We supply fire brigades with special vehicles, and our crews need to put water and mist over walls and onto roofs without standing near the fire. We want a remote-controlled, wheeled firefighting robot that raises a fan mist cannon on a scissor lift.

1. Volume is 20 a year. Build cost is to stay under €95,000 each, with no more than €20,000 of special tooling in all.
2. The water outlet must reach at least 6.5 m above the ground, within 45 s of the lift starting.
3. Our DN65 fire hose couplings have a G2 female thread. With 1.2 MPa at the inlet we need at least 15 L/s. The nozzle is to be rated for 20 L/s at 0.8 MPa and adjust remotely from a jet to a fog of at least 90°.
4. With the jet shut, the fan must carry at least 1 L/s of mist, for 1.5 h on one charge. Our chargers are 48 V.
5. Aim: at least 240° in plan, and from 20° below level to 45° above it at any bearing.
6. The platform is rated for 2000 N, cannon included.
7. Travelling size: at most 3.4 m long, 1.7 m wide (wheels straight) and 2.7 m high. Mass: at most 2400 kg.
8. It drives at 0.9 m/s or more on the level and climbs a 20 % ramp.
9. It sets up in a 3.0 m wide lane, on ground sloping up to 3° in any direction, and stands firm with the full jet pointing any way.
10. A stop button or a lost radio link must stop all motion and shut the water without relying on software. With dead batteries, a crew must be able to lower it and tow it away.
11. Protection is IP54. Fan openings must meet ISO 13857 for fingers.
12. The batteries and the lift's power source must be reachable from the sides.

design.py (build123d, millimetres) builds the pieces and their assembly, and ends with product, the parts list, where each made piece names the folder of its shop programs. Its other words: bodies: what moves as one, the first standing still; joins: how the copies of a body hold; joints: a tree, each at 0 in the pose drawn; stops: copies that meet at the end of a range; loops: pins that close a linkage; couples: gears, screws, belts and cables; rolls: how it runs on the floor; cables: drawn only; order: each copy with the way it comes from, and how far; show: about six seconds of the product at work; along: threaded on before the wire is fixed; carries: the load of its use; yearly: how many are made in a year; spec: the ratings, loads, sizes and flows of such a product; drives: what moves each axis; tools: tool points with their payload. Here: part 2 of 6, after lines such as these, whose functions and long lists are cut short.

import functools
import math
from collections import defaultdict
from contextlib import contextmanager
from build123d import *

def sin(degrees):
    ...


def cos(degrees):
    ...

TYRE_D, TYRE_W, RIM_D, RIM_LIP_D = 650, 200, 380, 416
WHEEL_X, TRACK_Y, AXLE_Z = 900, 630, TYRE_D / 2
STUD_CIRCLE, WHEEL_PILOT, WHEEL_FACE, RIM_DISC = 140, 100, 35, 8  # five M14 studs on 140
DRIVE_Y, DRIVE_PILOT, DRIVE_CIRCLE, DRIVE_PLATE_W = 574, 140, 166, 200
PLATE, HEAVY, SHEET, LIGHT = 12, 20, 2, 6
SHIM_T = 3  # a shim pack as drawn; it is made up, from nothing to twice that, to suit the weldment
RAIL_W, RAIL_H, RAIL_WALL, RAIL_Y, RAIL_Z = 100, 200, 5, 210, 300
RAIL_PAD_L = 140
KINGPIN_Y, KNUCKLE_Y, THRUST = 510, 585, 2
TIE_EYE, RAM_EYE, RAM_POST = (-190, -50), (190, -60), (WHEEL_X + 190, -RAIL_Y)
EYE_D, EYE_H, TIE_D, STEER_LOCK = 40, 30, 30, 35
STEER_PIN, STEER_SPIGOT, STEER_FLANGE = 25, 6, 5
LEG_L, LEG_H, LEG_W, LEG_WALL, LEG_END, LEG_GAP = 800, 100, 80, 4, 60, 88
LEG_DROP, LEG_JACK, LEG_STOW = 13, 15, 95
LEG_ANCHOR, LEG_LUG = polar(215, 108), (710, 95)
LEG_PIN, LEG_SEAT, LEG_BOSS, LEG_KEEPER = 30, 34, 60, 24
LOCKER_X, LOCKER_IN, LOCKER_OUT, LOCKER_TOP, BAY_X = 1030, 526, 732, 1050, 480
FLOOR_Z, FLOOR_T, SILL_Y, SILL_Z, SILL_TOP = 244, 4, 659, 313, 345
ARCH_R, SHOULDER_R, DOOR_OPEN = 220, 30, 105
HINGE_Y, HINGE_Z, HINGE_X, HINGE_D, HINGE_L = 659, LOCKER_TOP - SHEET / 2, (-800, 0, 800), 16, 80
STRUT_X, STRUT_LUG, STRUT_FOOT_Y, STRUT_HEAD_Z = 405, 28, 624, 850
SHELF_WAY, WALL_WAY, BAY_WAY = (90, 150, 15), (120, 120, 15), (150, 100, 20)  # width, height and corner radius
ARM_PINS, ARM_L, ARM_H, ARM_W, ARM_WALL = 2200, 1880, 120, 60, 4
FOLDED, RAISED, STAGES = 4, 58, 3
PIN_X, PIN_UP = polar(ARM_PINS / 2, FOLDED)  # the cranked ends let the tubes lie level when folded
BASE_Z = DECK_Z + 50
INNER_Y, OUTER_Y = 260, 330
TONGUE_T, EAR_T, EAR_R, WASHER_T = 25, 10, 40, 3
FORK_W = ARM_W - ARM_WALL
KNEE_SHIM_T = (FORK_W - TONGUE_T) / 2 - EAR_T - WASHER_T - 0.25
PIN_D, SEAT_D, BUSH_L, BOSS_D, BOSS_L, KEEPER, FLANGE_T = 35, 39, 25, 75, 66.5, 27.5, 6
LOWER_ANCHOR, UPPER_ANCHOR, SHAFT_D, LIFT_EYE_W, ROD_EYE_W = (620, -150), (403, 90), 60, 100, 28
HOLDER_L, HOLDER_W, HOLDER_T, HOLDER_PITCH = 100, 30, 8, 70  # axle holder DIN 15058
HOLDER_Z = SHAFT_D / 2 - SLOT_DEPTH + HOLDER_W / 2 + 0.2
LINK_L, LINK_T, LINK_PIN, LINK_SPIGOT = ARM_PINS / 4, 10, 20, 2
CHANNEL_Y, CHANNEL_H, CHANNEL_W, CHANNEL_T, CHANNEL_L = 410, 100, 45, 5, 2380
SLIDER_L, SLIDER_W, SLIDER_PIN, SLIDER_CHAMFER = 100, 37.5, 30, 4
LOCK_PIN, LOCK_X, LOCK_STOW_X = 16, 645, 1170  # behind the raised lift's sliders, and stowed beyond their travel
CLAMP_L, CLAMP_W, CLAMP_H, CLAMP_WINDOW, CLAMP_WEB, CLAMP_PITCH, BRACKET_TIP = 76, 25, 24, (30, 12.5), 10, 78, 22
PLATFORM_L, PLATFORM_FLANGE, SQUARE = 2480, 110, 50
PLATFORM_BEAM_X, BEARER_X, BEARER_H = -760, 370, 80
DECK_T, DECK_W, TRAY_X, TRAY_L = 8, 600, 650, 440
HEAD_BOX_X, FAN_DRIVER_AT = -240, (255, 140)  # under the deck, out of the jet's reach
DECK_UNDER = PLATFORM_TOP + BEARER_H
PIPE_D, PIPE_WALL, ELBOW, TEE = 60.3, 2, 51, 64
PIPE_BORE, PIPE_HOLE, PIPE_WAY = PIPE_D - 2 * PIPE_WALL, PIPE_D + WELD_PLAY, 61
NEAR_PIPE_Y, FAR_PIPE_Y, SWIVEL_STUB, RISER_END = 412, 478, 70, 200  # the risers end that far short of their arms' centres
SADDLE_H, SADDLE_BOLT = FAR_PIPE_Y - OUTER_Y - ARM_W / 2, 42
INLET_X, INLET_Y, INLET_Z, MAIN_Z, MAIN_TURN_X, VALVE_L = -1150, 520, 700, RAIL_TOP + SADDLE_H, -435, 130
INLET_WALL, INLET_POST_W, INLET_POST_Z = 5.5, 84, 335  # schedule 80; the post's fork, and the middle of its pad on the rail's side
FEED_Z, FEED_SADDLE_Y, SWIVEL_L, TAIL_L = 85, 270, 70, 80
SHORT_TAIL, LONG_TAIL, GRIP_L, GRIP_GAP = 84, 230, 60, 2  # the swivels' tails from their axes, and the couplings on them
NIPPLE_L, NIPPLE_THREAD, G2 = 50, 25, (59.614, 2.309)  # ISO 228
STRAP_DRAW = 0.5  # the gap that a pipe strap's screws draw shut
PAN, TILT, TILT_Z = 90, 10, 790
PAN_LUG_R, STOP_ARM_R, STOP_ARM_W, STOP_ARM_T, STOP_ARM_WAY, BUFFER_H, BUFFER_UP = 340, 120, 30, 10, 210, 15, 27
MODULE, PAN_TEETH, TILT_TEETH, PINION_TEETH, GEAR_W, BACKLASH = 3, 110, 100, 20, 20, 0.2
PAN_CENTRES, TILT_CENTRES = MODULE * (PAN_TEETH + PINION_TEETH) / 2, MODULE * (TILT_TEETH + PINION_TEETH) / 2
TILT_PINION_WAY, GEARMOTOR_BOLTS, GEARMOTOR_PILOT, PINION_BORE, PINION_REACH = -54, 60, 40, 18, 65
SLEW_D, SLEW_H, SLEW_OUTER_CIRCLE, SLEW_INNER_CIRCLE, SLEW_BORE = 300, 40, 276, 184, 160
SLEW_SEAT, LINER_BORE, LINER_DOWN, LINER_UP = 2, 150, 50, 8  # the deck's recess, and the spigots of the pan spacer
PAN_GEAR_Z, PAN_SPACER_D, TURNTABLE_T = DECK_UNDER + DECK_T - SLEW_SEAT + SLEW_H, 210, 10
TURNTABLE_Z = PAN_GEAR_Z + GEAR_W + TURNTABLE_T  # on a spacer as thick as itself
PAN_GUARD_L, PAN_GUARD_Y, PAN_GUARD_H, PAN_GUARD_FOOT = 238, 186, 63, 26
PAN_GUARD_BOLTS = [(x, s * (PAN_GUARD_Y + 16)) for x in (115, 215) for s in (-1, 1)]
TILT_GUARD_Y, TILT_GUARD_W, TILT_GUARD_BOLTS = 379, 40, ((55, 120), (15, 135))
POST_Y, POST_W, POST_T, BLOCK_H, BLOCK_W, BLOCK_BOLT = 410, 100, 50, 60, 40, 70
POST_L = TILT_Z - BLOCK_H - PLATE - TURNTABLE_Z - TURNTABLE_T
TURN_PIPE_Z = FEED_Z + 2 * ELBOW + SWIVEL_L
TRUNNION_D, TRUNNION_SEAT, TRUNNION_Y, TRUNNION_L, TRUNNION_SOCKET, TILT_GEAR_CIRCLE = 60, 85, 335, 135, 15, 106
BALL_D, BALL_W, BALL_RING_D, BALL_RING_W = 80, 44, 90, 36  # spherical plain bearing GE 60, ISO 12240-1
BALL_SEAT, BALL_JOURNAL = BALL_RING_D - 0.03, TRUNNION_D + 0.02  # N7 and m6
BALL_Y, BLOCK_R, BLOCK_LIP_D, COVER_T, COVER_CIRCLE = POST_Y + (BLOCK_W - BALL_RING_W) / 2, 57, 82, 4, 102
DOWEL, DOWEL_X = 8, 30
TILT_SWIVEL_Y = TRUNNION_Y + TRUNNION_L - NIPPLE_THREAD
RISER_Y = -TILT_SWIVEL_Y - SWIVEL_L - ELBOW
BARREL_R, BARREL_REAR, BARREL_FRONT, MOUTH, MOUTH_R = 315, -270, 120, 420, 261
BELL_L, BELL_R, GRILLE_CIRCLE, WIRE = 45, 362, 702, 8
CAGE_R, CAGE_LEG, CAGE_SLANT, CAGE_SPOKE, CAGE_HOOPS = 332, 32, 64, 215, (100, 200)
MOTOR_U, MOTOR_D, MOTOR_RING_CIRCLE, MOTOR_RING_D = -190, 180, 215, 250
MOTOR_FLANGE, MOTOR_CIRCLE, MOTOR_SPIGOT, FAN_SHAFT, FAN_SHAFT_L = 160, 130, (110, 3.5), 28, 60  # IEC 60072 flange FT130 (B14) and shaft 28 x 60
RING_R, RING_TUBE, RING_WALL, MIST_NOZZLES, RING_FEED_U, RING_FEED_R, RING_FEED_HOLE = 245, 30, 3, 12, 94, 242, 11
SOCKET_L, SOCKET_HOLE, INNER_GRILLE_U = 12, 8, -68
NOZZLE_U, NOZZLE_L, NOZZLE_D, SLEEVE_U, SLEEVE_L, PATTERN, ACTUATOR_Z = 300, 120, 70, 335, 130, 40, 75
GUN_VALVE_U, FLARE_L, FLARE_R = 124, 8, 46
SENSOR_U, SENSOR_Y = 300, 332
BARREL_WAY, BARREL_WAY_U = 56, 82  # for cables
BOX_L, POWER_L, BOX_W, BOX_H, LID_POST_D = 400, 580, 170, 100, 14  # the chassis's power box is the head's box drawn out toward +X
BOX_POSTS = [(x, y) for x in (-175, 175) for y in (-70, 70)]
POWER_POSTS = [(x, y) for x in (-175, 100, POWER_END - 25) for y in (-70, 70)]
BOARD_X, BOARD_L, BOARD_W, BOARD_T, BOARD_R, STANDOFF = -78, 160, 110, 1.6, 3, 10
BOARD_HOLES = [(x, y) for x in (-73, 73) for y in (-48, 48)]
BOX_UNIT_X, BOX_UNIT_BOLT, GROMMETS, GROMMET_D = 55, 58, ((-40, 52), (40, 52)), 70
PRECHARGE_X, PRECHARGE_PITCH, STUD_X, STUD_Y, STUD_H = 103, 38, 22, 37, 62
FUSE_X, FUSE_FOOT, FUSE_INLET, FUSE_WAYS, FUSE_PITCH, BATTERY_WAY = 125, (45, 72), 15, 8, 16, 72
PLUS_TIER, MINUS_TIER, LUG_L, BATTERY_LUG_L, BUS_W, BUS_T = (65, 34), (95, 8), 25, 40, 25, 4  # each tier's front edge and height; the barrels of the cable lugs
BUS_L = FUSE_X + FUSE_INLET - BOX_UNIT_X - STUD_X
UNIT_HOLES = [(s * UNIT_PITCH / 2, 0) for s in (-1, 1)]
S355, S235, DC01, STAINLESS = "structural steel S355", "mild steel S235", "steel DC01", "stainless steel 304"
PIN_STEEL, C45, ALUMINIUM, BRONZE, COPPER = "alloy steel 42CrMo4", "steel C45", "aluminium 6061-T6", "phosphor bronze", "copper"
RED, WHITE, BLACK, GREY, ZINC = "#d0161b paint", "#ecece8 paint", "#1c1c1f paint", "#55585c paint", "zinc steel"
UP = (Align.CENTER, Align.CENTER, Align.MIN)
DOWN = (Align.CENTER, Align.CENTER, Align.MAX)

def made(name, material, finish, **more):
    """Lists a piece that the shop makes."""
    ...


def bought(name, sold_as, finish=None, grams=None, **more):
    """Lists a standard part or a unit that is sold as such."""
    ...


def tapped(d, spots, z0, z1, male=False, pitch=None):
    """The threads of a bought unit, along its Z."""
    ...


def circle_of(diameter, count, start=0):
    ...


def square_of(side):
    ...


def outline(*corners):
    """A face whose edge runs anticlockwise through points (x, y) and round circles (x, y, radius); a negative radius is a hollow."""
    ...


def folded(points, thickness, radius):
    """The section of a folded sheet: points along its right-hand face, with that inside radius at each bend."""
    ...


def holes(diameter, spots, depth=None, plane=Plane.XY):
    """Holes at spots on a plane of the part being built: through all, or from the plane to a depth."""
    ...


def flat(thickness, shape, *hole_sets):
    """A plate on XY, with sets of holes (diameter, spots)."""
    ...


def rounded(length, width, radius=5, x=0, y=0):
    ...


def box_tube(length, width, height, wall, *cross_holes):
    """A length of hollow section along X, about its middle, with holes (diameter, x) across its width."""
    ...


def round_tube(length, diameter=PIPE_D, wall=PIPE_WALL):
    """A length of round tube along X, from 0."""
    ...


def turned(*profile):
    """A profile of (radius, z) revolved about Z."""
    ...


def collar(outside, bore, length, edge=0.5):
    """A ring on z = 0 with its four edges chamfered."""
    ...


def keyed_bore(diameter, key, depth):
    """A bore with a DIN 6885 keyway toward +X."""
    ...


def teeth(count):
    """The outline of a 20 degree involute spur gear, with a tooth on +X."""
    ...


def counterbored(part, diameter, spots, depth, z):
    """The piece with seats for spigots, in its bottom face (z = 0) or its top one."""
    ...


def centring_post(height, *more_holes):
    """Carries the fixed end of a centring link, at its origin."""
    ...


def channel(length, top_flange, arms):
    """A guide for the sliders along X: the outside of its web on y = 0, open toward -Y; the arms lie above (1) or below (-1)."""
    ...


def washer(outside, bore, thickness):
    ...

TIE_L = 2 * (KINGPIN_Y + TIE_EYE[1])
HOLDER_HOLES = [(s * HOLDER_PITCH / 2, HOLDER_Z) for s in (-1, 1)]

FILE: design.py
KNEE_ROD_L = 2 * OUTER_Y + FORK_W - 0.6


@made("Knee rod", PIN_STEEL, ZINC)
def make_knee_rod():
    with BuildPart() as rod:
        Cylinder(PIN_D / 2, KNEE_ROD_L)
        for side in (-1, 1):
            add(holes(12, [(0, 0)], -26 * side, Plane.XY.offset(side * KNEE_ROD_L / 2)), mode=Mode.SUBTRACT)
    return rod.part


@made("Knee spacer", S235, BLACK)
def make_knee_spacer():
    return round_tube(2 * OUTER_Y - FORK_W, 42.4, 3.2)


@made("Thrust washer", BRONZE, "bronze")
def make_thrust_washer():
    return washer(66, PIN_D + 0.5, WASHER_T)


@made("Retainer", S235, ZINC)
def make_retainer():
    return washer(50, 13, LIGHT)


@made("Slider", "acetal (POM)", "white plastic")
def make_slider():
    with BuildPart() as slider:
        with BuildSketch():
            RectangleRounded(SLIDER_L, CHANNEL_H - 2 * CHANNEL_T - 0.6, 8)
            Circle(SLIDER_PIN / 2 + 0.05, mode=Mode.SUBTRACT)
        extrude(amount=SLIDER_W)
        chamfer(slider.faces().sort_by(Axis.Z)[-1].outer_wire().edges(), SLIDER_CHAMFER)  # clears the channel's bends
    return slider.part


# ---------------------------------------------------------------- platform


@made("Platform rail", S235, RED)
def make_platform_rail():
    return channel(PLATFORM_L, PLATFORM_FLANGE, -1)


@made("End rail", S235, RED)
def make_end_rail():
    return box_tube(2 * CHANNEL_Y, SQUARE, SQUARE, 3)


@made("Platform beam", S235, RED)
def make_platform_beam():
    return box_tube(2 * (CHANNEL_Y - PLATFORM_FLANGE), SQUARE, SQUARE, 3)


@made("Bearer", S235, RED)
def make_bearer():
    return box_tube(2 * CHANNEL_Y - 20, SQUARE, BEARER_H, 3)


GEARMOTOR_HOLES = square_of(GEARMOTOR_BOLTS)
DECK_BOLTS = [(HEAD_BOX_X + y, x) for x, y in BOX_POSTS] + [(FAN_DRIVER_AT[0] + x, FAN_DRIVER_AT[1] + y) for x, y in UNIT_HOLES]


@made("Deck", S235, RED)
def make_deck():
    pan_motor = [(PAN_CENTRES + x, y) for x, y in GEARMOTOR_HOLES]
    guard = [(k * x, y) for x, y in PAN_GUARD_BOLTS for k in (-1, 1)]
    slewing = (SLEW_BORE + 10, [(0, 0)]), (11, circle_of(SLEW_OUTER_CIRCLE, 8, 22.5))
    plate = flat(DECK_T, rounded(2 * BEARER_X + 20, DECK_W, 20), *slewing, (GEARMOTOR_PILOT, [(PAN_CENTRES, 0)]), (6.6, pan_motor + DECK_BOLTS), (6, guard))
    return counterbored(plate, SLEW_D + 0.1, [(0, 0)], SLEW_SEAT, DECK_T)  # this recess and the gear motor's pilot set the pan gears' centres


@made("Top post", S355, RED)
def make_top_post():
    return centring_post(DECK_UNDER, (PIPE_WAY, [(0, -FEED_Z)]))  # the feed pipe passes through


@made("Tray", S235, "#4a4436 paint")
def make_tray():
    return flat(3, rounded(TRAY_L, 2 * (CHANNEL_Y - 40), 20))


# ---------------------------------------------------------------- waterway

PIPES = {
    "Inlet pipe": INLET_Y - RAIL_Y - ELBOW,
    "Drop pipe": INLET_Z - MAIN_Z - 2 * ELBOW,
    "Water main": MAIN_TURN_X - INLET_X - 2 * ELBOW - VALVE_L,
    "Bay pipe": FAR_PIPE_Y - RAIL_Y - 2 * ELBOW,
    "End riser": ARM_PINS / 2 - SWIVEL_STUB - RISER_END - TAIL_L,
    "Middle riser": ARM_PINS - 2 * SWIVEL_STUB,
    "Feed pipe": FAR_PIPE_Y - ELBOW - SHORT_TAIL - GRIP_GAP,
    "Turntable pipe": -RISER_Y - ELBOW - LONG_TAIL - GRIP_GAP,
    "Yoke pipe": TILT_Z - TURN_PIPE_Z - ELBOW - SHORT_TAIL - GRIP_GAP,
    "Axle pipe": TRUNNION_Y + TRUNNION_SOCKET - TEE,
    "Gun pipe": GUN_VALVE_U - TEE,
    "Nozzle pipe": NOZZLE_U - GUN_VALVE_U - VALVE_L,
}


@made("Inlet pipe", STAINLESS, RED)
def make_inlet_pipe():
    return round_tube(PIPES["Inlet pipe"], wall=INLET_WALL)  # the drives' 6.9 kN on a snagged hose bend it with 110 MPa


@made("Drop pipe", STAINLESS, "stainless steel")
def make_drop_pipe():
    return round_tube(PIPES["Drop pipe"])


@made("Water main", STAINLESS, RED)
def make_water_main():
    return round_tube(PIPES["Water main"])


@made("Bay pipe", STAINLESS, RED)
def make_bay_pipe():
    return round_tube(PIPES["Bay pipe"])


@made("End riser", STAINLESS, RED)
def make_end_riser():
    return round_tube(PIPES["End riser"])


@made("Middle riser", STAINLESS, RED)
def make_middle_riser():
    return round_tube(PIPES["Middle riser"])


@made("Feed pipe", STAINLESS, RED)
def make_feed_pipe():
    return round_tube(PIPES["Feed pipe"])


@made("Turntable pipe", STAINLESS, RED)
def make_turntable_pipe():
    return round_tube(PIPES["Turntable pipe"])


@made("Yoke pipe", STAINLESS, RED)
def make_yoke_pipe():
    return round_tube(PIPES["Yoke pipe"])


@made("Axle pipe", STAINLESS, WHITE)
def make_axle_pipe():
    return round_tube(PIPES["Axle pipe"])


@made("Gun pipe", STAINLESS, WHITE)
def make_gun_pipe():
    with BuildPart() as pipe:
        add(round_tube(PIPES["Gun pipe"]))
        add(holes(12, [(RING_FEED_U - TEE, 0)]), mode=Mode.SUBTRACT)
    return pipe.part


@made("Nozzle pipe", STAINLESS, WHITE)
def make_nozzle_pipe():
    return round_tube(PIPES["Nozzle pipe"])


@made("Inlet nipple", STAINLESS, "stainless steel")
def make_inlet_nipple():
    R, start = G2[0] / 2, NIPPLE_L - NIPPLE_THREAD
    thread = [(R - 2, start - 5), (R - 2, start), (R, start), (R, NIPPLE_L - 2), (R - 2, NIPPLE_L)]
    return turned((24, 0), (PIPE_D / 2, 0), (PIPE_D / 2, 3), (34, 7), (34, start - 5), *thread, (24, NIPPLE_L))


@made("Inlet stay", S235, RED)
def make_inlet_stay():
    top = BASE_Z + CHANNEL_H / 2 - INLET_Z - 25  # lapped on the guide channel's web
    return flat(PLATE, outline((0, 0, 45), (25, top, 8), (-25, top, 8)), (PIPE_HOLE, [(0, 0)]))


@made("Inlet post", S355, RED)
def make_inlet_post():
    r, rear, foot = PIPE_HOLE / 2, -INLET_POST_W / 2, INLET_POST_Z - RAIL_W / 2 + 10 - INLET_Z  # with the stay, it takes the hose's pull off the thin pipework
    front = rear + RAIL_PAD_L - 20
    return flat(PLATE, outline((rear, foot), (front, foot), (front, foot + RAIL_W), (-rear, 15), (r, 15), (0, 0, -r), (-r, 15), (rear, 15)))


def saddle(height):
    """A seat for the pipe, whose centre is the origin, with two M6 holes for its strap."""
    half = [(20, -height), (20, -min(48, height - 2)), (52, -22), (52, -STRAP_DRAW)]
    with BuildPart() as seat:
        with BuildSketch():
            add(outline(*half, *[(-x, y) for x, y in half[::-1]]))
            Circle(PIPE_D / 2, mode=Mode.SUBTRACT)
        extrude(amount=PLATE)
        add(holes(6, [(s * SADDLE_BOLT, PLATE / 2) for s in (-1, 1)], 14, Plane.XZ), mode=Mode.SUBTRACT)
    return seat.part


@made("Tall saddle", S235, WHITE)
def make_tall_saddle():
    return saddle(SADDLE_H)


@made("Main saddle", S235, RED, folder="tall_saddle")
def make_main_saddle():
    return make_tall_saddle()


@made("Low saddle", S235, WHITE)
def make_low_saddle():
    return saddle(NEAR_PIPE_Y - OUTER_Y - ARM_W / 2)


@made("Feed saddle", S235, RED)
def make_feed_saddle():
    return saddle(DECK_UNDER - FEED_Z)


# ---------------------------------------------------------------- yoke and its gears


def spur_gear(count, bore, bolt, spots):
    return flat(GEAR_W, teeth(count), (bore, [(0, 0)]), (bolt, spots))


@made("Pan gear", C45, "blackened steel")
def make_pan_gear():
    return spur_gear(PAN_TEETH, SLEW_BORE, 11, circle_of(SLEW_INNER_CIRCLE, 6))


@made("Tilt gear", C45, "blackened steel")
def make_tilt_gear():
    return spur_gear(TILT_TEETH, TRUNNION_SEAT + 0.1, 9, circle_of(TILT_GEAR_CIRCLE, 4, 45))


PINION_W, PINION_HUB, PINION_HUB_D, PINION_KEY, FAN_KEY = GEAR_W + 1, 16, 40, (6, 2.8), (8, 3.3)


@made("Pinion", C45, "blackened steel")
def make_pinion():
    with BuildPart() as pinion:
        with BuildSketch():
            add(teeth(PINION_TEETH))
        extrude(amount=-PINION_W)
        with Locations((0, 0, -PINION_W)):
            Cylinder(PINION_HUB_D / 2, PINION_HUB, align=DOWN)
        extrude(keyed_bore(PINION_BORE, *PINION_KEY), amount=-PINION_W - PINION_HUB, mode=Mode.SUBTRACT)
        add(holes(6, [(0, -PINION_W - PINION_HUB / 2)], -20, Plane.YZ), mode=Mode.SUBTRACT)
    return pinion.part


@made("Pan spacer", ALUMINIUM, "aluminium")
def make_pan_spacer():
    r, pilot, R, top = LINER_BORE / 2, SLEW_BORE / 2 - 0.05, PAN_SPACER_D / 2, TURNTABLE_T + LINER_UP
    flange = [(pilot, 0), (R - 0.5, 0), (R, 0.5), (R, TURNTABLE_T - 0.5), (R - 0.5, TURNTABLE_T), (pilot, TURNTABLE_T)]
    with BuildPart() as spacer:  # centres gear and turntable on the race, lifts the turntable over the guard, and lines the bore for the cables
        add(turned((r + 2, -LINER_DOWN), (pilot - 1, -LINER_DOWN), (pilot, 1 - LINER_DOWN), *flange, (pilot, top - 1), (pilot - 1, top), (r + 2, top), (r, top - 2), (r, 2 - LINER_DOWN)))
        add(holes(11, circle_of(SLEW_INNER_CIRCLE, 6)), mode=Mode.SUBTRACT)
    return spacer.part


@made("Pan lug", S355, RED)
def make_pan_lug():
    reach = TURNTABLE_Z - DECK_UNDER - DECK_T - BUFFER_UP  # hangs from the turntable
    return flat(PLATE, outline((-12, -10, 8), (12, -10, 8), (30, reach), (-30, reach)))


@made("Buffer post", S355, RED)
def make_buffer_post():
    return flat(PLATE, outline((-25, -BUFFER_UP), (25, -BUFFER_UP), (0, 0, 18)), (8, [(0, 0)]))


@made("Stop arm", S355, RED)
def make_stop_arm():
    half, tip = STOP_ARM_W / 2, STOP_ARM_R + 15
    shape = outline((tip - 3, 3 - half, 3), (tip - 3, half - 3, 3), (75, half + 10, -10), (0, 0, 63), (75, -half - 10, -10))
    return flat(STOP_ARM_T, shape, (TRUNNION_SEAT + 0.4, [(0, 0)]), (9, circle_of(TILT_GEAR_CIRCLE, 4, 45 - STOP_ARM_WAY)))


@made("Stop bracket", S355, RED)
def make_stop_bracket():
    cap = -BLOCK_BOLT - 17  # reaches round the post's cap to the upper buffer
    return flat(DECK_T, outline((36, -152, 8), (36, -88, 8), (cap, -BLOCK_H - PLATE, -8), (cap, 8 - BLOCK_H, -8), (-76, 68, 10), (-128, 82, 10), (-118, -120, 20)))


@made("Pan guard", DC01, RED)
def make_pan_guard():
    half = [(PAN_GUARD_Y + PAN_GUARD_FOOT, SHEET), (PAN_GUARD_Y, SHEET), (PAN_GUARD_Y, PAN_GUARD_H)]
    with BuildPart() as guard:  # one of two halves, which slide out under the turntable
        with BuildSketch(Plane.YZ.offset(0.5)):
            add(folded(half + [(-y, z) for y, z in half[::-1]], SHEET, SHEET))
        extrude(amount=PAN_GUARD_L - 0.5)
        add(holes(PAN_SPACER_D + 6, [(0, 0)]), mode=Mode.SUBTRACT)
        add(holes(6.6, PAN_GUARD_BOLTS), mode=Mode.SUBTRACT)
    return guard.part


@made("Pan guard end", DC01, RED)
def make_pan_guard_end():
    y, r = PAN_GUARD_Y, 2 * SHEET
    return flat(SHEET, outline((-y, r), (y, r), (y - r, PAN_GUARD_H - r, r), (r - y, PAN_GUARD_H - r, r)))  # the gap under it drains, and passes over the screw heads


TILT_GUARD = [(224, 0.5), (224, 34), (68, 162), (-68, 162), (-162, 68), (-162, 0.5)]  # half of it; the pinion lies on +X


@made("Tilt guard cheek", DC01, WHITE)
def make_tilt_guard_cheek():
    return flat(SHEET, outline(*TILT_GUARD), (132, [(0, 0)]), (PINION_HUB_D + 6, [(TILT_CENTRES, 0)]), (6.6, TILT_GUARD_BOLTS))


@made("Tilt guard band", DC01, WHITE)
def make_tilt_guard_band():
    with BuildPart() as band:
        with BuildSketch():
            add(folded(TILT_GUARD, SHEET, SHEET))
        extrude(amount=TILT_GUARD_W - 2 * SHEET)
    return band.part


@made("Guard carrier", S355, RED)
def make_guard_carrier():
    bolts = [tuple(Vector(x, s * y).rotate(Axis.Z, TILT_PINION_WAY))[:2] for x, y in TILT_GUARD_BOLTS for s in (-1, 1)]
    shape = outline((-106, -120, 8), (50, -128), (62, -106), (145, -106), (137, 72, 8), (112, 72, 8), (96, -68, -8), (-106, -84, 8))  # clears the gear motor's screws
    return flat(LIGHT, shape, (6.6, bolts))


@made("Turntable", S355, RED)
def make_turntable():
    y = POST_Y + POST_T / 2 - 5
    shape = outline((0, 0, 175), (55, y, 15), (-55, y, 15), (0, 0, 175), (-55, -y, 15), (55, -y, 15))
    return flat(TURNTABLE_T, shape, (SLEW_BORE + 0.2, [(0, 0)]), (11, circle_of(SLEW_INNER_CIRCLE, 6)))


@made("Yoke post", S355, RED)
def make_yoke_post():
    return box_tube(POST_L, POST_T, POST_W, 4, (PIPE_WAY, TURN_PIPE_Z - TURNTABLE_Z - TURNTABLE_T - POST_L / 2))


@made("Yoke rib", S235, RED)
def make_yoke_rib():
    end = POST_Y + POST_T / 2 - 10
    return flat(8, outline((110, 0), (end, 0), (end, 130), (end - 40, 130), (290, 110, -60), (110, 25)))


@made("Post cap", S355, RED)
def make_post_cap():
    return flat(PLATE, rounded(2 * BLOCK_BOLT + 34, POST_T + 10, 8), (10, [(s * BLOCK_BOLT, 0) for s in (-1, 1)]), (DOWEL, [(s * DOWEL_X, 0) for s in (-1, 1)]))


@made("Motor bracket", S235, RED)
def make_motor_bracket():
    edge = POST_W / 2 - TILT_CENTRES * cos(TILT_PINION_WAY)
    return flat(DECK_T, outline((edge, -110), (35, -35, 15), (35, 35, 15), (edge, 50)), (GEARMOTOR_PILOT, [(0, 0)]), (6.6, GEARMOTOR_HOLES))


@made("Motor hood", DC01, WHITE)
def make_motor_hood():
    with BuildPart() as hood:
        with BuildSketch(Plane.XZ):
            add(folded([(-54, 66), (-54, -SHEET), (90, -SHEET), (90, 66)], SHEET, SHEET))
        extrude(amount=245)
        extrude(hood.faces().sort_by(Axis.Y)[-1], amount=60)
        add(holes(6.6, [GEARMOTOR_HOLES[0], GEARMOTOR_HOLES[3]]), mode=Mode.SUBTRACT)
    return hood.part


COVER_HOLES = circle_of(COVER_CIRCLE, 4, 45)


@made("Trunnion block", ALUMINIUM, RED)
def make_trunnion_block():
    foot, end = 20 - BLOCK_H, BLOCK_BOLT + 15
    with BuildPart() as block:
        with BuildSketch():
            add(outline((-end, -BLOCK_H), (end, -BLOCK_H), (end, foot), (62, foot + 8, -8), (0, 0, BLOCK_R), (-62, foot + 8, -8), (-end, foot)))
            Circle(BLOCK_LIP_D / 2, mode=Mode.SUBTRACT)
        extrude(amount=BLOCK_W)
        add(holes(BALL_SEAT, [(0, 0)], -BALL_RING_W, Plane.XY.offset(BLOCK_W)), mode=Mode.SUBTRACT)  # the ring lies between this shoulder and the cover
        add(holes(5, COVER_HOLES, -18, Plane.XY.offset(BLOCK_W)), mode=Mode.SUBTRACT)
        add(holes(11, [(s * BLOCK_BOLT, BLOCK_W / 2) for s in (-1, 1)], plane=Plane.XZ), mode=Mode.SUBTRACT)
        add(holes(DOWEL + 0.03, [(s * DOWEL_X, BLOCK_W / 2) for s in (-1, 1)], -12, Plane.XZ.offset(BLOCK_H)), mode=Mode.SUBTRACT)
    return block.part


@made("Bearing cover", STAINLESS, "stainless steel")
def make_bearing_cover():
    with BuildPart() as cover:
        add(washer(2 * BLOCK_R, BLOCK_LIP_D, COVER_T))
        add(holes(5.5, COVER_HOLES), mode=Mode.SUBTRACT)
    return cover.part


@made("Ball spacer", STAINLESS, "stainless steel")
def make_ball_spacer():
    return collar(68, TRUNNION_D + 0.2, TILT_SWIVEL_Y - BALL_Y - BALL_W / 2 - 0.2)  # between the ball and the cap or swivel, which seats on its seal


@made("Trunnion", STAINLESS, "stainless steel")
def make_trunnion():
    r, socket, seat, journal, R = 24, PIPE_HOLE / 2, TRUNNION_SEAT / 2, BALL_JOURNAL / 2, G2[0] / 2
    shoulder, start = BALL_Y - BALL_W / 2 - TRUNNION_Y, TRUNNION_L - NIPPLE_THREAD
    flange = [(62, 0), (63, 1), (63, 9), (62, 10), (seat, 10), (seat, shoulder - 7), (seat - 1, shoulder - 6), (33, shoulder - 6), (33, shoulder)]
    thread = [(journal, start - 5), (R - 2, start - 5), (R - 2, start), (R, start), (R, TRUNNION_L - 2), (R - 2, TRUNNION_L)]  # G2: the bearing passes over it
    with BuildPart() as trunnion:
        add(turned((socket, 0), *flange, (journal, shoulder), *thread, (r, TRUNNION_L), (r, TRUNNION_SOCKET), (socket, TRUNNION_SOCKET)))
        add(holes(8, circle_of(TILT_GEAR_CIRCLE, 4, 45)), mode=Mode.SUBTRACT)
    return trunnion.part

# ---------------------------------------------------------------- cannon; round pieces are drawn about Z


@made("Barrel", DC01, WHITE)
def make_barrel():
    with BuildPart() as barrel:
        with BuildSketch(Plane.XY.offset(BARREL_REAR)):
            Circle(BARREL_R + SHEET)
            Circle(BARREL_R, mode=Mode.SUBTRACT)
        extrude(amount=BARREL_FRONT - BARREL_REAR)
        add(holes(PIPE_HOLE, [(0, 0)], plane=Plane.XZ), mode=Mode.SUBTRACT)
        add(holes(BARREL_WAY, [(0, BARREL_WAY_U)], plane=Plane.XZ), mode=Mode.SUBTRACT)
    return barrel.part


def spun(profile, radius):
    """A spun shell: (radius, z) along its outside."""
    with BuildPart() as shell:
        with BuildSketch(Plane.XZ):
            add(folded(profile, SHEET, radius))
        revolve(axis=Axis.Z)
    return shell.part


CONE = [(RING_R + 6, 0), (MOUTH_R + SHEET, 0), (BARREL_R + SHEET, MOUTH - BARREL_FRONT - 0.35)]


@made("Cone", DC01, WHITE)
def make_cone():
    return spun(CONE, 4)


BELL = [(BARREL_R, 0), (BARREL_R + 13, 0), (BELL_R - 23, BELL_L - SHEET), (BELL_R, BELL_L - SHEET)]


@made("Bell mouth", DC01, BLACK)
def make_bell_mouth():
    with BuildPart() as bell:
        add(spun(BELL, 4))
        add(holes(6.6, circle_of(GRILLE_CIRCLE, 4, 22.5)), mode=Mode.SUBTRACT)
    return bell.part


GRILLE_SECTORS, GRILLE_SPAN = 8, 86  # no web is longer than the span
REAR_SLOTS, INNER_SLOTS = (8, 11), (11, 15)  # width and pitch; ISO 13857 asks 20 and 100 behind them, the blades are 50 and 145 away


def slotted_disc(radius, first, rings, slot, pitch, *hole_sets):
    """A disc with rings of slots that a 12 mm finger doesn't pass."""
    with BuildSketch() as disc:
        Circle(radius)
        for ring in range(first, first + rings * pitch, pitch):
            count = GRILLE_SECTORS * math.ceil(2 * math.pi * ring / GRILLE_SECTORS / GRILLE_SPAN)
            web = math.degrees((slot / 2 + 2) / ring)
            with PolarLocations(0, count):
                SlotArc(Edge.make_circle(ring, start_angle=web, end_angle=360 / count - web), slot, mode=Mode.SUBTRACT)
    return flat(SHEET, disc.sketch, *hole_sets)


@made("Grille", DC01, BLACK)
def make_grille():
    return slotted_disc(BELL_R, 90, 22, *REAR_SLOTS, (6.6, circle_of(GRILLE_CIRCLE, 4, 22.5)))


@made("Inner grille", DC01, BLACK)
def make_inner_grille():
    return slotted_disc(BARREL_R - 0.05, 105, 14, *INNER_SLOTS, (MOTOR_D + 6, [(0, 0)]))  # keeps a hand in the mouth off the fan


def bent(first, radius, angle, second, diameter, wall=None):
    """Rod or tube that runs up Z from the origin and then bends toward -X."""
    centre = Vector(-radius, 0, first)
    on_bend = lambda a: centre + Vector(radius * cos(a), 0, radius * sin(a))
    with BuildPart() as rod:
        with BuildLine() as path:
            Line((0, 0, 0), on_bend(0))
            ThreePointArc(on_bend(0), on_bend(angle / 2), on_bend(angle))
            Line(on_bend(angle), on_bend(angle) + Vector(-sin(angle), 0, cos(angle)) * second)
        with BuildSketch():
            Circle(diameter / 2)
            if wall:
                Circle(diameter / 2 - wall, mode=Mode.SUBTRACT)
        sweep(path=path.line)
    return rod.part


SPOKE = (CAGE_LEG, 2 * WIRE, CAGE_SLANT, CAGE_SPOKE, WIRE)


@made("Cage spoke", S235, BLACK)
def make_cage_spoke():
    return bent(*SPOKE)


def hoop_seat(along):
    """Radius and height of a hoop that lies on the outside of the spokes, so far along their slant."""
    out = SPOKE[1] + WIRE
    return CAGE_R - SPOKE[1] + out * cos(CAGE_SLANT) - along * sin(CAGE_SLANT), CAGE_LEG + out * sin(CAGE_SLANT) + along * cos(CAGE_SLANT)


HOOPS = {"Outer hoop": hoop_seat(5), "Middle hoop": hoop_seat(CAGE_HOOPS[0]), "Inner hoop": hoop_seat(CAGE_HOOPS[1])}


def hoop(name):
    with BuildPart() as ring:
        Torus(HOOPS[name][0], WIRE / 2)
    return ring.part


@made("Outer hoop", S235, BLACK)
def make_outer_hoop():
    return hoop("Outer hoop")


@made("Middle hoop", S235, BLACK)
def make_middle_hoop():
    return hoop("Middle hoop")


@made("Inner hoop", S235, BLACK)
def make_inner_hoop():
    return hoop("Inner hoop")


MOTOR_RING_HOLES, MOTOR_HOLES = circle_of(MOTOR_RING_CIRCLE, 4, 45), circle_of(MOTOR_CIRCLE, 4, 45)


@made("Motor ring", S235, BLACK)
def make_motor_ring():
    with BuildPart() as ring:
        add(washer(MOTOR_RING_D, MOTOR_D + 1, PLATE))
        add(holes(12, MOTOR_RING_HOLES), mode=Mode.SUBTRACT)
    return ring.part


@made("Motor plate", S235, BLACK)
def make_motor_plate():
    with BuildPart() as plate:  # takes the motor's spigot and face, and brings it in from the rear
        add(washer(MOTOR_RING_D, MOTOR_SPIGOT[0] + 0.05, PLATE))
        add(holes(9, MOTOR_HOLES), mode=Mode.SUBTRACT)
        add(holes(13, MOTOR_RING_HOLES), mode=Mode.SUBTRACT)
    return plate.part


@made("Vane", S235, BLACK)
def make_vane():
    return flat(3, outline((MOTOR_RING_D / 2, 0), (BARREL_R - 0.05, 0), (BARREL_R - 0.05, 120), (MOTOR_D / 2 + 10, 60), (MOTOR_D / 2 + 10, PLATE), (MOTOR_RING_D / 2, PLATE)))


@made("Fan washer", S235, ZINC)
def make_fan_washer():
    return washer(44, 11, LIGHT)


@made("Spray ring", STAINLESS, "stainless steel")
def make_spray_ring():
    with BuildPart() as ring:
        with BuildSketch(Plane.XZ):
            with Locations((RING_R, RING_TUBE / 2)):
                RectangleRounded(RING_TUBE, RING_TUBE, RING_WALL + 1)
                RectangleRounded(RING_TUBE - 2 * RING_WALL, RING_TUBE - 2 * RING_WALL, 1, mode=Mode.SUBTRACT)
        revolve(axis=Axis.Z)
        add(holes(SOCKET_HOLE, circle_of(2 * RING_R, MIST_NOZZLES, 15), -5, Plane.XY.offset(RING_TUBE)), mode=Mode.SUBTRACT)
        add(holes(RING_FEED_HOLE, circle_of(2 * RING_FEED_R, 2), 5), mode=Mode.SUBTRACT)
    return ring.part


RING_FEED = (RING_FEED_R - PIPE_D / 2 - 48, 48, 90, MOUTH - RING_FEED_U - 48, 16, 2)


@made("Ring feed", STAINLESS, "stainless steel")
def make_ring_feed():
    return bent(*RING_FEED)


O_RING_Z, O_RING_ROOT = NOZZLE_L - 14, 32.4


@made("Nozzle", STAINLESS, "stainless steel")
def make_nozzle():
    r, R = PIPE_BORE / 2, NOZZLE_D / 2 - 0.04
    groove = [(R, O_RING_Z - 2.075), (O_RING_ROOT, O_RING_Z - 2.075), (O_RING_ROOT, O_RING_Z + 2.075), (R, O_RING_Z + 2.075)]  # squeezes a 64 x 3 O-ring by 13 %, in silicone grease
    return turned((r, 0), (R - 1, 0), (R, 1), *groove, (R, NOZZLE_L - 3), (R - 1, NOZZLE_L), (r, NOZZLE_L))


SPIDER_Z, SPIDER_T = 20, 12


@made("Spider", STAINLESS, "stainless steel")
def make_spider():
    with BuildPart() as spider:
        with BuildSketch():
            with PolarLocations(0, 3):
                Rectangle(PIPE_BORE / 2 + 5, 8, align=(Align.MIN, Align.CENTER))
            Circle(11)
            Circle(PIPE_BORE / 2 - 0.05, mode=Mode.INTERSECT)
            Circle(5, mode=Mode.SUBTRACT)
        extrude(amount=SPIDER_T)
    return spider.part


STEM_L = NOZZLE_L - SPIDER_Z - SPIDER_T


@made("Baffle", "brass C360", "brass")
def make_baffle():
    with BuildPart() as baffle:  # leaves a ring gap of 3.5 mm: 20 L/s at 0.8 MPa
        add(turned((0, 0), (8.5, 0), (9, 0.5), (9, STEM_L - 20), (24, STEM_L + 3.5), (31, STEM_L + 3.5), (31, STEM_L + 9), (30, STEM_L + 10), (0, STEM_L + 10)))
        add(holes(10.5, [(0, 0)]), mode=Mode.SUBTRACT)
    return baffle.part


SLEEVE_CIRCLE = 83


@made("Pattern sleeve", ALUMINIUM, "black anodised aluminium")
def make_pattern_sleeve():
    r = NOZZLE_D / 2  # forward, its bore turns the baffle's sheet into a jet; drawn back, its flare spreads it to a fog of 108 degrees
    with BuildPart() as sleeve:
        add(turned((r + 1, 0), (47, 0), (48, 1), (48, SLEEVE_L - 1), (47, SLEEVE_L), (FLARE_R, SLEEVE_L), (r, SLEEVE_L - FLARE_L), (r, 3)))
        add(holes(5, circle_of(SLEEVE_CIRCLE, 3, 60), 14), mode=Mode.SUBTRACT)
    return sleeve.part


@made("Sleeve plate", STAINLESS, "stainless steel")
def make_sleeve_plate():
    return flat(LIGHT, outline((0, 0, 50), (ACTUATOR_Z, 0, 12)), (NOZZLE_D + 1, [(0, 0)]), (5.5, circle_of(SLEEVE_CIRCLE, 3, 60)), (6.6, [(ACTUATOR_Z, 0)]))


ACTUATOR_HOLES = [(0, -15), (0, 15)]


@made("Actuator bracket", STAINLESS, WHITE)
def make_actuator_bracket():
    tip = ACTUATOR_Z + 16  # the actuator drops into its fork
    shape = outline((0, 0, 42), (tip - 8, -18, 8), (tip, -7), (ACTUATOR_Z, 0, -7), (tip, 7), (tip - 8, 18, 8))
    return flat(LIGHT, shape, (PIPE_HOLE, [(0, 0)]), (5.5, [(ACTUATOR_Z + x, y) for x, y in ACTUATOR_HOLES]))


def cone_radius(u):
    (r0, _), (r1, length) = CONE[1:]
    return r0 + (r1 - r0) * (MOUTH - u) / length


DETECTOR_HOLES, THERMAL_HOLES = [(-25, -22), (25, -22)], [(-25, 22), (25, 22)]


@made("Sensor fin", S235, WHITE)
def make_sensor_fin():
    u0, u1 = SENSOR_U - 60, SENSOR_U + 60
    shape = outline((u0, cone_radius(u0)), (u1, cone_radius(u1)), (u1 - 15, SENSOR_Y + 25, 15), (u0 + 15, SENSOR_Y + 25, 15))
    return flat(4, shape, (6.6, [(SENSOR_U + x, SENSOR_Y + y) for x, y in DETECTOR_HOLES + THERMAL_HOLES]))


# ---------------------------------------------------------------- control boxes

STANDOFF_D = 7.1
UNIT_SPOTS = [(BOARD_X + x, y) for x, y in BOARD_HOLES] + [(BOX_UNIT_X, s * BOX_UNIT_BOLT) for s in (-1, 1)]
POWER_SPOTS = UNIT_SPOTS + [(x, s * y) for x, y in ((PRECHARGE_X, PRECHARGE_PITCH / 2), (FUSE_X + FUSE_FOOT[0], FUSE_FOOT[1])) for s in (-1, 1)]


def box_tray(length, posts, standoffs):
    w = BOX_W / 2
    with BuildPart() as tray:
        with BuildSketch(Plane.YZ.offset(SHEET - BOX_L / 2)):
            add(folded([(-w, BOX_H), (-w, 0), (w, 0), (w, BOX_H)], SHEET, SHEET))
        extrude(amount=length - 2 * SHEET)
        add(holes(6.6, posts), mode=Mode.SUBTRACT)
        add(holes(STANDOFF_D, standoffs), mode=Mode.SUBTRACT)
    return tray.part


@made("Box tray", DC01, GREY)
def make_box_tray():
    return box_tray(BOX_L, BOX_POSTS, UNIT_SPOTS)


@made("Power tray", DC01, GREY)
def make_power_tray():
    return box_tray(POWER_L, POWER_POSTS, POWER_SPOTS)  # leaves 185 between the fuses' studs and the grommets, to split and lug the cables


@made("Box end", DC01, GREY)
def make_box_end():
    w, r = BOX_W / 2, 2 * SHEET
    return flat(SHEET, outline((r - w, r, r), (w - r, r, r), (w, BOX_H), (-w, BOX_H)), (GROMMET_D, GROMMETS))


GASKET_T, GASKET_SQUEEZE, LID_SKIRT = 6, 2, 18
LID_Z = BOX_H + GASKET_T - GASKET_SQUEEZE


@made("Lid post", S235, GREY)
def make_lid_post():
    length = LID_Z - SHEET
    with BuildPart() as post:
        Cylinder(LID_POST_D / 2, length, align=UP)
        add(holes(6, [(0, 0)], 14), mode=Mode.SUBTRACT)
        add(holes(6, [(0, 0)], -14, Plane.XY.offset(length)), mode=Mode.SUBTRACT)
    return post.part


def box_lid(length, posts):
    w = BOX_W / 2 + 8
    with BuildPart() as lid:  # its skirts keep it flat on the gasket
        with BuildSketch(Plane.YZ.offset(-BOX_L / 2 - 4)):
            add(folded([(w, SHEET - LID_SKIRT), (w, SHEET), (-w, SHEET), (-w, SHEET - LID_SKIRT)], SHEET, SHEET))
        extrude(amount=length + 8)
        add(holes(6.6, posts), mode=Mode.SUBTRACT)
    return lid.part


@made("Box lid", DC01, GREY)
def make_box_lid():
    return box_lid(BOX_L, BOX_POSTS)


@made("Power lid", DC01, GREY)
def make_power_lid():
    return box_lid(POWER_L, POWER_POSTS)


def lid_gasket(length):
    with BuildPart() as gasket:  # closed-cell EPDM
        with BuildSketch():
            with Locations(((length - BOX_L) / 2, 0)):
                RectangleRounded(length + 8, BOX_W + 8, 6)
                RectangleRounded(length - 14, BOX_W - 14, 4, mode=Mode.SUBTRACT)
        extrude(amount=GASKET_T)
    return gasket.part


@made("Lid gasket", "foam", "black rubber")
def make_lid_gasket():
    return lid_gasket(BOX_L)


@made("Power gasket", "foam", "black rubber")
def make_power_gasket():
    return lid_gasket(POWER_L)


@made("Bus link", COPPER, "copper")
def make_bus_link():
    with BuildPart() as link:  # 100 mm2 from the contactor to the fuse block
        with Locations((BUS_L / 2, 0)):
            Box(BUS_L + 20, BUS_W, BUS_T, align=UP)
        add(holes(9, [(0, 0), (BUS_L, 0)]), mode=Mode.SUBTRACT)
    return link.part


@made("Controller board", "FR4", "green")
def make_controller_board():
    return flat(BOARD_T, rounded(BOARD_L, BOARD_W, BOARD_R), (4.3, BOARD_HOLES))


# ---------------------------------------------------------------- standard parts

CAP_HEADS = {5: (8.5, 4), 8: (13, 6), 10: (16, 8), 12: (18, 10)}


@functools.cache
def cap_screw(d, length):
    head, key = CAP_HEADS[d]
    with BuildPart() as screw:
        Cylinder(d / 2, length, align=DOWN)
        Cylinder(head / 2, d, align=UP)
        with BuildSketch(Plane.XY.offset(d)):
            RegularPolygon(key / 2, 6, major_radius=False)
        extrude(amount=-0.55 * d, mode=Mode.SUBTRACT)
    return screw.part


@functools.cache
def round_screw(d, length, head, height):
    with BuildPart() as screw:
        add(turned((0, -length), (d / 2, -length), (d / 2, 0), (head / 2, 0), (head / 2, 0.3 * height), (0.25 * head, height), (0, height)))
        with BuildSketch(Plane.XY.offset(height)):
            RegularPolygon(d / 3, 6, major_radius=False)
        extrude(amount=-0.6 * height, mode=Mode.SUBTRACT)
    return screw.part


@functools.cache
def hexagon(flats, height, shank=0, length=0, bore=0):
    with BuildPart() as part:
        with BuildSketch():
            RegularPolygon(flats / 2, 6, major_radius=False)
        extrude(amount=height)
        if shank:
            Cylinder(shank / 2, length, align=DOWN)
        if bore:
            Hole(bore / 2)
    return part.part


@functools.cache
def set_screw(d, length):
    return turned((0, -length), (d / 2 - 0.6, -length), (d / 2, 0.6 - length), (d / 2, 0), (d / 4, 0), (d / 4, -length / 3), (0, -length / 3))


for size in ("M5x16", "M8x14", "M8x16", "M8x25", "M8x30", "M10x25", "M10x30", "M10x55", "M10x110", "M12x20", "M12x25", "M12x55"):
    bought(f"Screw {size}", f"ISO4762 {size}", "stainless steel" if size in ("M5x16", "M10x110", "M12x25") else ZINC)
for size in ("M6x8", "M6x12", "M6x16", "M6x20", "M6x30"):
    bought(f"Screw {size}", f"ISO7380 {size}", "stainless steel")
bought("Screw M4x8", "ISO7045 M4x8")
bought("Wheel bolt", "ISO4017 M14x25", ZINC)
bought("Nut M6", "ISO7040 M6", "stainless steel")
bought("Set screw M6x10", "ISO4026 M6x10")


@bought("Weld nut", "hexagon weld nut M6, DIN 929", WHITE, 3, material=S235, threads=tapped(6, [(0, 0)], 0, 5))
def make_weld_nut():
    return hexagon(11, 5, bore=6)


@bought("Standoff", f"STANDOFF M4x{STANDOFF}")
def make_standoff():
    return washer(STANDOFF_D, 4, STANDOFF)


@bought("Dowel", f"ISO2338 {DOWEL}x20")
def make_dowel():
    r = DOWEL / 2
    return turned((0, 0), (r - 0.4, 0), (r, 1.6), (r, 18.4), (r - 0.4, 20), (0, 20))


@bought("Sleeve seal", "ORING 64x3", "black rubber", material="rubber EPDM")
def make_sleeve_seal():
    with BuildPart() as ring:
        Torus(O_RING_ROOT + 1.5, 1.5)  # stretched onto the root of its groove
    return ring.part


BUSH_GRIP = 0.06  # a wrapped bush is that much larger than its H7 seat


@bought("Pivot bush", "PTFE-lined wrapped bush 35 x 39 x 25, ISO 3547", "bronze", 42)
def make_pivot_bush():
    return collar(SEAT_D + BUSH_GRIP, PIN_D + 0.05, BUSH_L)


@bought("Leg bush", "PTFE-lined wrapped bush 30 x 34 x 20, ISO 3547", "bronze", 29)
def make_leg_bush():
    return collar(LEG_SEAT + BUSH_GRIP, LEG_PIN + 0.05, HEAVY)


SPHERICAL = "spherical plain bearing GE 60, 60 x 90 x 44, PTFE-lined and sealed, ISO 12240-1"  # it takes up 3 degrees of weld pull


@bought("Trunnion bush", SPHERICAL, "steel", 570)
def make_trunnion_bush():
    with BuildPart() as ring:
        add(collar(BALL_RING_D, TRUNNION_D, BALL_RING_W))
        with Locations((0, 0, BALL_RING_W / 2)):
            Sphere(BALL_D / 2 + 0.03, mode=Mode.SUBTRACT)
    return ring.part


@bought("Trunnion ball", SPHERICAL, "chrome", 530)
def make_trunnion_ball():
    with BuildPart() as ball:
        Sphere(BALL_D / 2)
        Cylinder(BALL_D, BALL_W, mode=Mode.INTERSECT)
        Hole(TRUNNION_D / 2)
    return ball.part


@bought("Slider shim", "pack of shim rings 30 x 42, DIN 988, 0 to 6 thick", "stainless steel", 16, material=STAINLESS)
def make_slider_shim():
    return washer(42, SLIDER_PIN + 0.2, SHIM_T)  # made up at each slider to leave 0.5 to the welded channel's web


@bought("Kingpin shim", "pack of pin shims 30 x 60, 0 to 6 thick", "stainless steel", 50, material=STAINLESS)
def make_kingpin_shim():
    return washer(60, LEG_PIN + 0.5, SHIM_T)  # made up over and under each knuckle to leave 0.5 between the welded axle plates


@bought("Knee shim", "pack of pin shims 35 x 60, 0 to 5 thick", "stainless steel", 33, material=STAINLESS)
def make_knee_shim():
    return washer(60, PIN_D + 0.5, KNEE_SHIM_T)  # made up each side of a tongue to leave 0.5 in its welded fork


@bought("Link shim", "pack of shim rings 20 x 28, DIN 988, 0 to 6 thick", "stainless steel", 7, material=STAINLESS)
def make_link_shim():
    return washer(28, LINK_PIN + 0.1, SHIM_T)  # rings go from one side of a link's eye to the other until it runs free


@bought("Axle holder", "axle holder 30 x 8, DIN 15058", ZINC, 170, material=S235)
def make_axle_holder():
    return flat(HOLDER_T, rounded(HOLDER_L, HOLDER_W, 2, y=HOLDER_Z), (13, HOLDER_HOLES))


@bought("Cable clamp", "two-part twin cable clamp with rubber inserts, for one M6 screw", "black plastic", 30, material="PA6-GF30")
def make_cable_clamp():
    with BuildPart() as clamp:
        with BuildSketch(Plane.YZ):
            with Locations((0, CLAMP_H / 2)):
                RectangleRounded(CLAMP_L, CLAMP_H, 2)
                with GridLocations(CLAMP_WEB + CLAMP_WINDOW[0], 0, 2, 1):
                    RectangleRounded(*CLAMP_WINDOW, 2, mode=Mode.SUBTRACT)
        extrude(amount=CLAMP_W / 2, both=True)
        Hole(3.3)
    return clamp.part


@bought("Lock pin", "ball-lock pin 16 x 100 with button head and lanyard", "#e0b010 paint", 230, material=STAINLESS)
def make_lock_pin():
    r = LOCK_PIN / 2  # four of them hold the raised lift for service, with 5.3 kN on each
    ball = [(r, -CHANNEL_H - 6), (r + 0.8, -CHANNEL_H - 3), (r + 0.8, -CHANNEL_H - 0.3), (r, -CHANNEL_H - 0.3)]
    return turned((0, -CHANNEL_H - 14), (r - 2, -CHANNEL_H - 14), (r, -CHANNEL_H - 12), *ball, (r, 0), (12, 0), (12, 4), (8, 10), (15, 20), (15, 26), (5, 26), (5, 31), (0, 31))


@bought("Buffer", "rubber buffer 30 x 15 with M8 stud", "black rubber", 25, material="rubber NR", threads=tapped(8, [(0, 0)], 0, -10, True))
def make_buffer():
    return turned((0, -10), (4, -10), (4, 0), (15, 0), (15, BUFFER_H - 2), (13, BUFFER_H), (0, BUFFER_H))


@bought("Rest pad", "rubber buffer block 80 x 44 x 33", "black rubber", 140, material="rubber NR")
def make_rest_pad():
    with BuildPart() as pad:
        Box(80, 44, 33, align=UP)
        chamfer(pad.edges().group_by(Axis.Z)[-1], 4)
    return pad.part


def edge_trim(width, height, radius):
    """A rubber channel round a cable way in sheet that lies from z = 0 to SHEET."""
    with BuildPart() as trim:
        for grow, z, length in ((1, -1.5, 1.5), (0, 0, SHEET), (3, SHEET, 1.5)):
            with BuildSketch(Plane.XY.offset(z)):
                RectangleRounded(width + 2 * grow, height + 2 * grow, radius + grow)
                RectangleRounded(width - 4, height - 4, radius - 2, mode=Mode.SUBTRACT)
            extrude(amount=length)
    return trim.part


@bought("Shelf trim", "edge protector for 2 mm sheet, 455 long", "black rubber", 10, material="rubber EPDM")
def make_shelf_trim():
    return edge_trim(*SHELF_WAY)


@bought("Wall trim", "edge protector for 2 mm sheet, 455 long, round a square way", "black rubber", 10, material="rubber EPDM")
def make_wall_trim():
    return edge_trim(*WALL_WAY)


@bought("Bay trim", "edge protector for 2 mm sheet, 465 long", "black rubber", 10, material="rubber EPDM")
def make_bay_trim():
    return edge_trim(*BAY_WAY)


@bought("Barrel grommet", "open rubber grommet 56 mm, for a 3 mm wall", "black rubber", 9, material="rubber EPDM")
def make_barrel_grommet():
    r = BARREL_WAY / 2
    return turned((r - 2, -3.5), (r + 1, -3.5), (r + 1, -1.5), (r, -1.5), (r, SHEET), (r + 3, SHEET), (r + 3, SHEET + 2), (r - 2, SHEET + 2))


@bought("Grommet", "multi-cable entry grommet 70 mm with strain relief, IP65", "black rubber", 22, material="rubber EPDM")
def make_grommet():
    r = GROMMET_D / 2
    return turned((r - 3, -3), (r + 1, -3), (r + 1, 0), (r, 0), (r, SHEET), (r + 3, SHEET), (r + 3, SHEET + 3), (r - 3, SHEET + 3))


# ---------------------------------------------------------------- wheels and hub drives, about Z

WHEEL = "wheel: 650 x 200 lug tyre on a 15 inch steel rim, five holes on 140"
HUB_DRIVE = "hub drive: 48 V 1.5 kW brushless motor, planetary gearbox 100:1, spring brake 24 V 20 W, encoder, taper roller bearings, disconnect cap for towing"
STUDS = circle_of(STUD_CIRCLE, 5, 90)
HUB_FACE = TRACK_Y + WHEEL_FACE - DRIVE_Y
DRIVE_MOTOR_L = 215


@bought("Tyre", WHEEL, "black rubber", 17000, material="rubber NR")
def make_tyre():
    R, r, w = TYRE_D / 2, RIM_D / 2, TYRE_W / 2
    with BuildPart() as tyre:
        with BuildSketch(Plane.XZ):
            add(outline((r, 12 - w), (r + 22, 12 - w), (R - 60, 45 - w, 45), (R - 35, 38 - w, 35), (R - 35, w - 38, 35), (R - 60, w - 45, 45), (r + 22, w - 12), (r, w - 12),
                        (r, w - 34), (R - 60, w - 55, -32), (R - 60, 55 - w, -32), (r, 34 - w)))
        revolve(axis=Axis.Z)
        for side in (-1, 1):  # staggered lugs
            with PolarLocations(R, 20, 4.5 * side), Locations(Location((0, 0, side * 58), (side * 20, 0, 0))):
                Box(34, 34, 110, mode=Mode.SUBTRACT)
    return tyre.part


@bought("Rim", WHEEL, "#dcdcda paint", 9000, material="mild steel S235")
def make_rim():
    r, lip, w = RIM_D / 2, RIM_LIP_D / 2, TYRE_W / 2 - 12
    outer = [(r - 12, 40), (r, 55), (r, w), (lip, w), (lip, w + 6), (r - 5, w + 6), (r - 5, 57), (r - 17, 43)]
    disc = [(r - 50, WHEEL_FACE + RIM_DISC), (WHEEL_PILOT / 2, WHEEL_FACE + RIM_DISC), (WHEEL_PILOT / 2, WHEEL_FACE), (r - 52, WHEEL_FACE), (r - 17, 20)]
    with BuildPart() as rim:
        add(turned(*outer, (r - 17, 29), *disc, *[(a, -z) for a, z in outer[::-1]]))
        add(holes(15, STUDS), mode=Mode.SUBTRACT)
        add(holes(30, circle_of(230, 5, -90)), mode=Mode.SUBTRACT)
    return rim.part


@bought("Drive motor", HUB_DRIVE, BLACK, 22000, threads=tapped(10, circle_of(DRIVE_CIRCLE, 6), 0, 15))
def make_drive_motor():
    r, end = DRIVE_PILOT / 2, -DRIVE_MOTOR_L
    with BuildPart() as motor:
        add(turned((0, end), (54, end), (58, end + 4), (58, end + 55), (r - 3, end + 58), (r - 3, -PLATE - 2), (r, -PLATE), (r, 0), (95, 0), (95, 15), (42, 15), (42, 50), (52, 50), (52, 68), (0, 68)))
        add(holes(10, circle_of(DRIVE_CIRCLE, 6)), mode=Mode.SUBTRACT)
    return motor.part


@bought("Drive hub", HUB_DRIVE, BLACK, 14000, threads=tapped(14, STUDS, HUB_FACE, HUB_FACE - 21))
def make_drive_hub():
    pilot = WHEEL_PILOT / 2 - 0.1
    with BuildPart() as hub:
        add(turned((42.05, 16), (90, 16), (90, HUB_FACE), (pilot, HUB_FACE), (pilot, HUB_FACE + 36), (pilot - 8, HUB_FACE + 44), (0, HUB_FACE + 44), (0, 68.1), (52.05, 68.1), (52.05, 49.9), (42.05, 49.9)))
        add(holes(14, STUDS, -21, Plane.XY.offset(HUB_FACE)), mode=Mode.SUBTRACT)
        with BuildSketch(Plane.XY.offset(HUB_FACE + 44)):  # turned over on its two bolts, this cap parts the gears from motor and brake
            SlotOverall(70, 34)
        extrude(amount=3)
        with Locations(*[(s * 24, 0, HUB_FACE + 47) for s in (-1, 1)]):
            add(hexagon(10, 4))
    return hub.part


# ---------------------------------------------------------------- cylinders, along X with their pins along Z


def turn(point, degrees):
    return Vector(*point).rotate(Axis.Z, degrees)


def lift_length(angle):
    """Pin to pin of the lift cylinder with the arms at that angle."""
    lower = Vector(*LOWER_ANCHOR) - Vector(PIN_X, PIN_UP)
    upper = Vector(-UPPER_ANCHOR[0], UPPER_ANCHOR[1]) - Vector(PIN_X, -PIN_UP)
    return (turn(lower, angle - FOLDED) - turn(upper, FOLDED - angle)).length


def leg_length(raised):
    return (turn(LEG_LUG, raised - LEG_DROP) - Vector(*LEG_ANCHOR)).length


def ram_length(steer):
    return (Vector(WHEEL_X, KINGPIN_Y) + turn(RAM_EYE, steer) - Vector(*RAM_POST)).length


def other_wheel(steer):
    """The right wheel's angle when the left one stands at steer."""
    eye = Vector(0, 2 * KINGPIN_Y) + turn(TIE_EYE, steer)
    arm = Vector(TIE_EYE[0], -TIE_EYE[1])
    apex = math.degrees(math.acos((eye.length**2 + arm.length**2 - TIE_L**2) / (2 * eye.length * arm.length)))
    return math.degrees(math.atan2(eye.Y, eye.X) - math.atan2(arm.Y, arm.X)) + apex


STRUT_FOOT, STRUT_HEAD = Vector(STRUT_FOOT_Y, FLOOR_Z + FLOOR_T + STRUT_LUG), Vector(LOCKER_OUT - SHEET - STRUT_LUG, STRUT_HEAD_Z)


def strut_head(opened):
    return Vector(HINGE_Y, HINGE_Z) + turn(STRUT_HEAD - Vector(HINGE_Y, HINGE_Z), opened)


OUTER_LOCK = other_wheel(STEER_LOCK)
# shut and open length, bore, rod, wall, piston, and each eye's (outside, width, pin)
LIFT_CYLINDER = (lift_length(FOLDED), lift_length(RAISED), 80, 56, 7.5, 50, (95, LIFT_EYE_W, SHAFT_D + 0.1), (70, ROD_EYE_W, PIN_D + 0.05))
LEG_CYLINDER = (leg_length(LEG_STOW), leg_length(-LEG_JACK), 63, 35, 5, 32, (50, LEG_GAP - 1, LEG_PIN + 0.05), (50, LEG_W - 1, LEG_PIN + 0.05))
STEERING_RAM = (ram_length(-OUTER_LOCK), ram_length(STEER_LOCK), 50, 25, 5, 30, (EYE_D, EYE_H, STEER_PIN + 0.05), (EYE_D, EYE_H, STEER_PIN + 0.05))
GAS_SPRING = ((strut_head(0) - STRUT_FOOT).length, (strut_head(DOOR_OPEN) - STRUT_FOOT).length, 18, 10, 2, 20, (22, 10, 13.1), (22, 10, 13.1))


def eye(outside, width, pin, neck):
    with BuildPart() as end:
        Cylinder(outside / 2, width)
        Box(abs(neck), 0.6 * outside, min(width, 0.7 * outside), align=(Align.MIN if neck > 0 else Align.MAX, Align.CENTER, Align.CENTER))
        Hole(pin / 2)
    return end.part


def cylinder_barrel(shut, opened, bore, rod, wall, piston, base, head, valve=None):
    """The barrel from its base eye; valve: place and size of the valve block on it."""
    cap, gland = base[0] / 2 + 14, shut - head[0] / 2 - 26
    with BuildPart() as barrel:
        with BuildSketch(Plane.YZ.offset(cap - 8)):
            Circle(bore / 2 + wall)
        extrude(amount=gland - cap + 8)
        add(eye(*base, cap - 4))
        if valve:
            with Locations(valve[0]):
                Box(*valve[1])
        add(holes(bore, [(0, 0)], opened - shut + piston, Plane.YZ.offset(cap + 4)), mode=Mode.SUBTRACT)
        add(holes(rod + 0.1, [(0, 0)], shut, Plane.YZ.offset(cap + 4)), mode=Mode.SUBTRACT)
    return barrel.part


def cylinder_rod(shut, opened, bore, rod, wall, piston, base, head):
    """Rod and piston, back from the rod's eye."""
    tail, neck = base[0] / 2 + 18 - shut, head[0] / 2 + 22
    with BuildPart() as part:
        with BuildSketch(Plane.YZ.offset(tail)):
            Circle(bore / 2 - 0.05)
        extrude(amount=piston)
        with BuildSketch(Plane.YZ.offset(tail)):
            Circle(rod / 2)
        extrude(amount=-tail - neck)
        add(eye(*head, -neck))
    return part.part


LIFT_UNIT = "hydraulic cylinder 80/56 x 850, 16 MPa, with holding valve, lowering orifice and cable-pulled manual descent"
LEG_UNIT = "hydraulic cylinder 63/35 x 350, 25 MPa, with pilot-operated check valves, pressure switch and stowed switch"
RAM_UNIT = "hydraulic steering cylinder 50/25 x 205, with position sensor and cross-port reliefs at 6 MPa"
SPRING_UNIT = "locking gas spring 10/22, 400 N, 315 stroke"
LIFT_VALVE, LEG_VALVE, RAM_VALVE = (120, 0, 66), (130, 50, 0), (110, 0, 38)


@bought("Lift barrel", LIFT_UNIT, BLACK, 26000)
def make_lift_barrel():
    return cylinder_barrel(*LIFT_CYLINDER, (LIFT_VALVE, (120, 60, 50)))


@bought("Lift rod", LIFT_UNIT, "chrome", 22000)
def make_lift_rod():
    return cylinder_rod(*LIFT_CYLINDER)
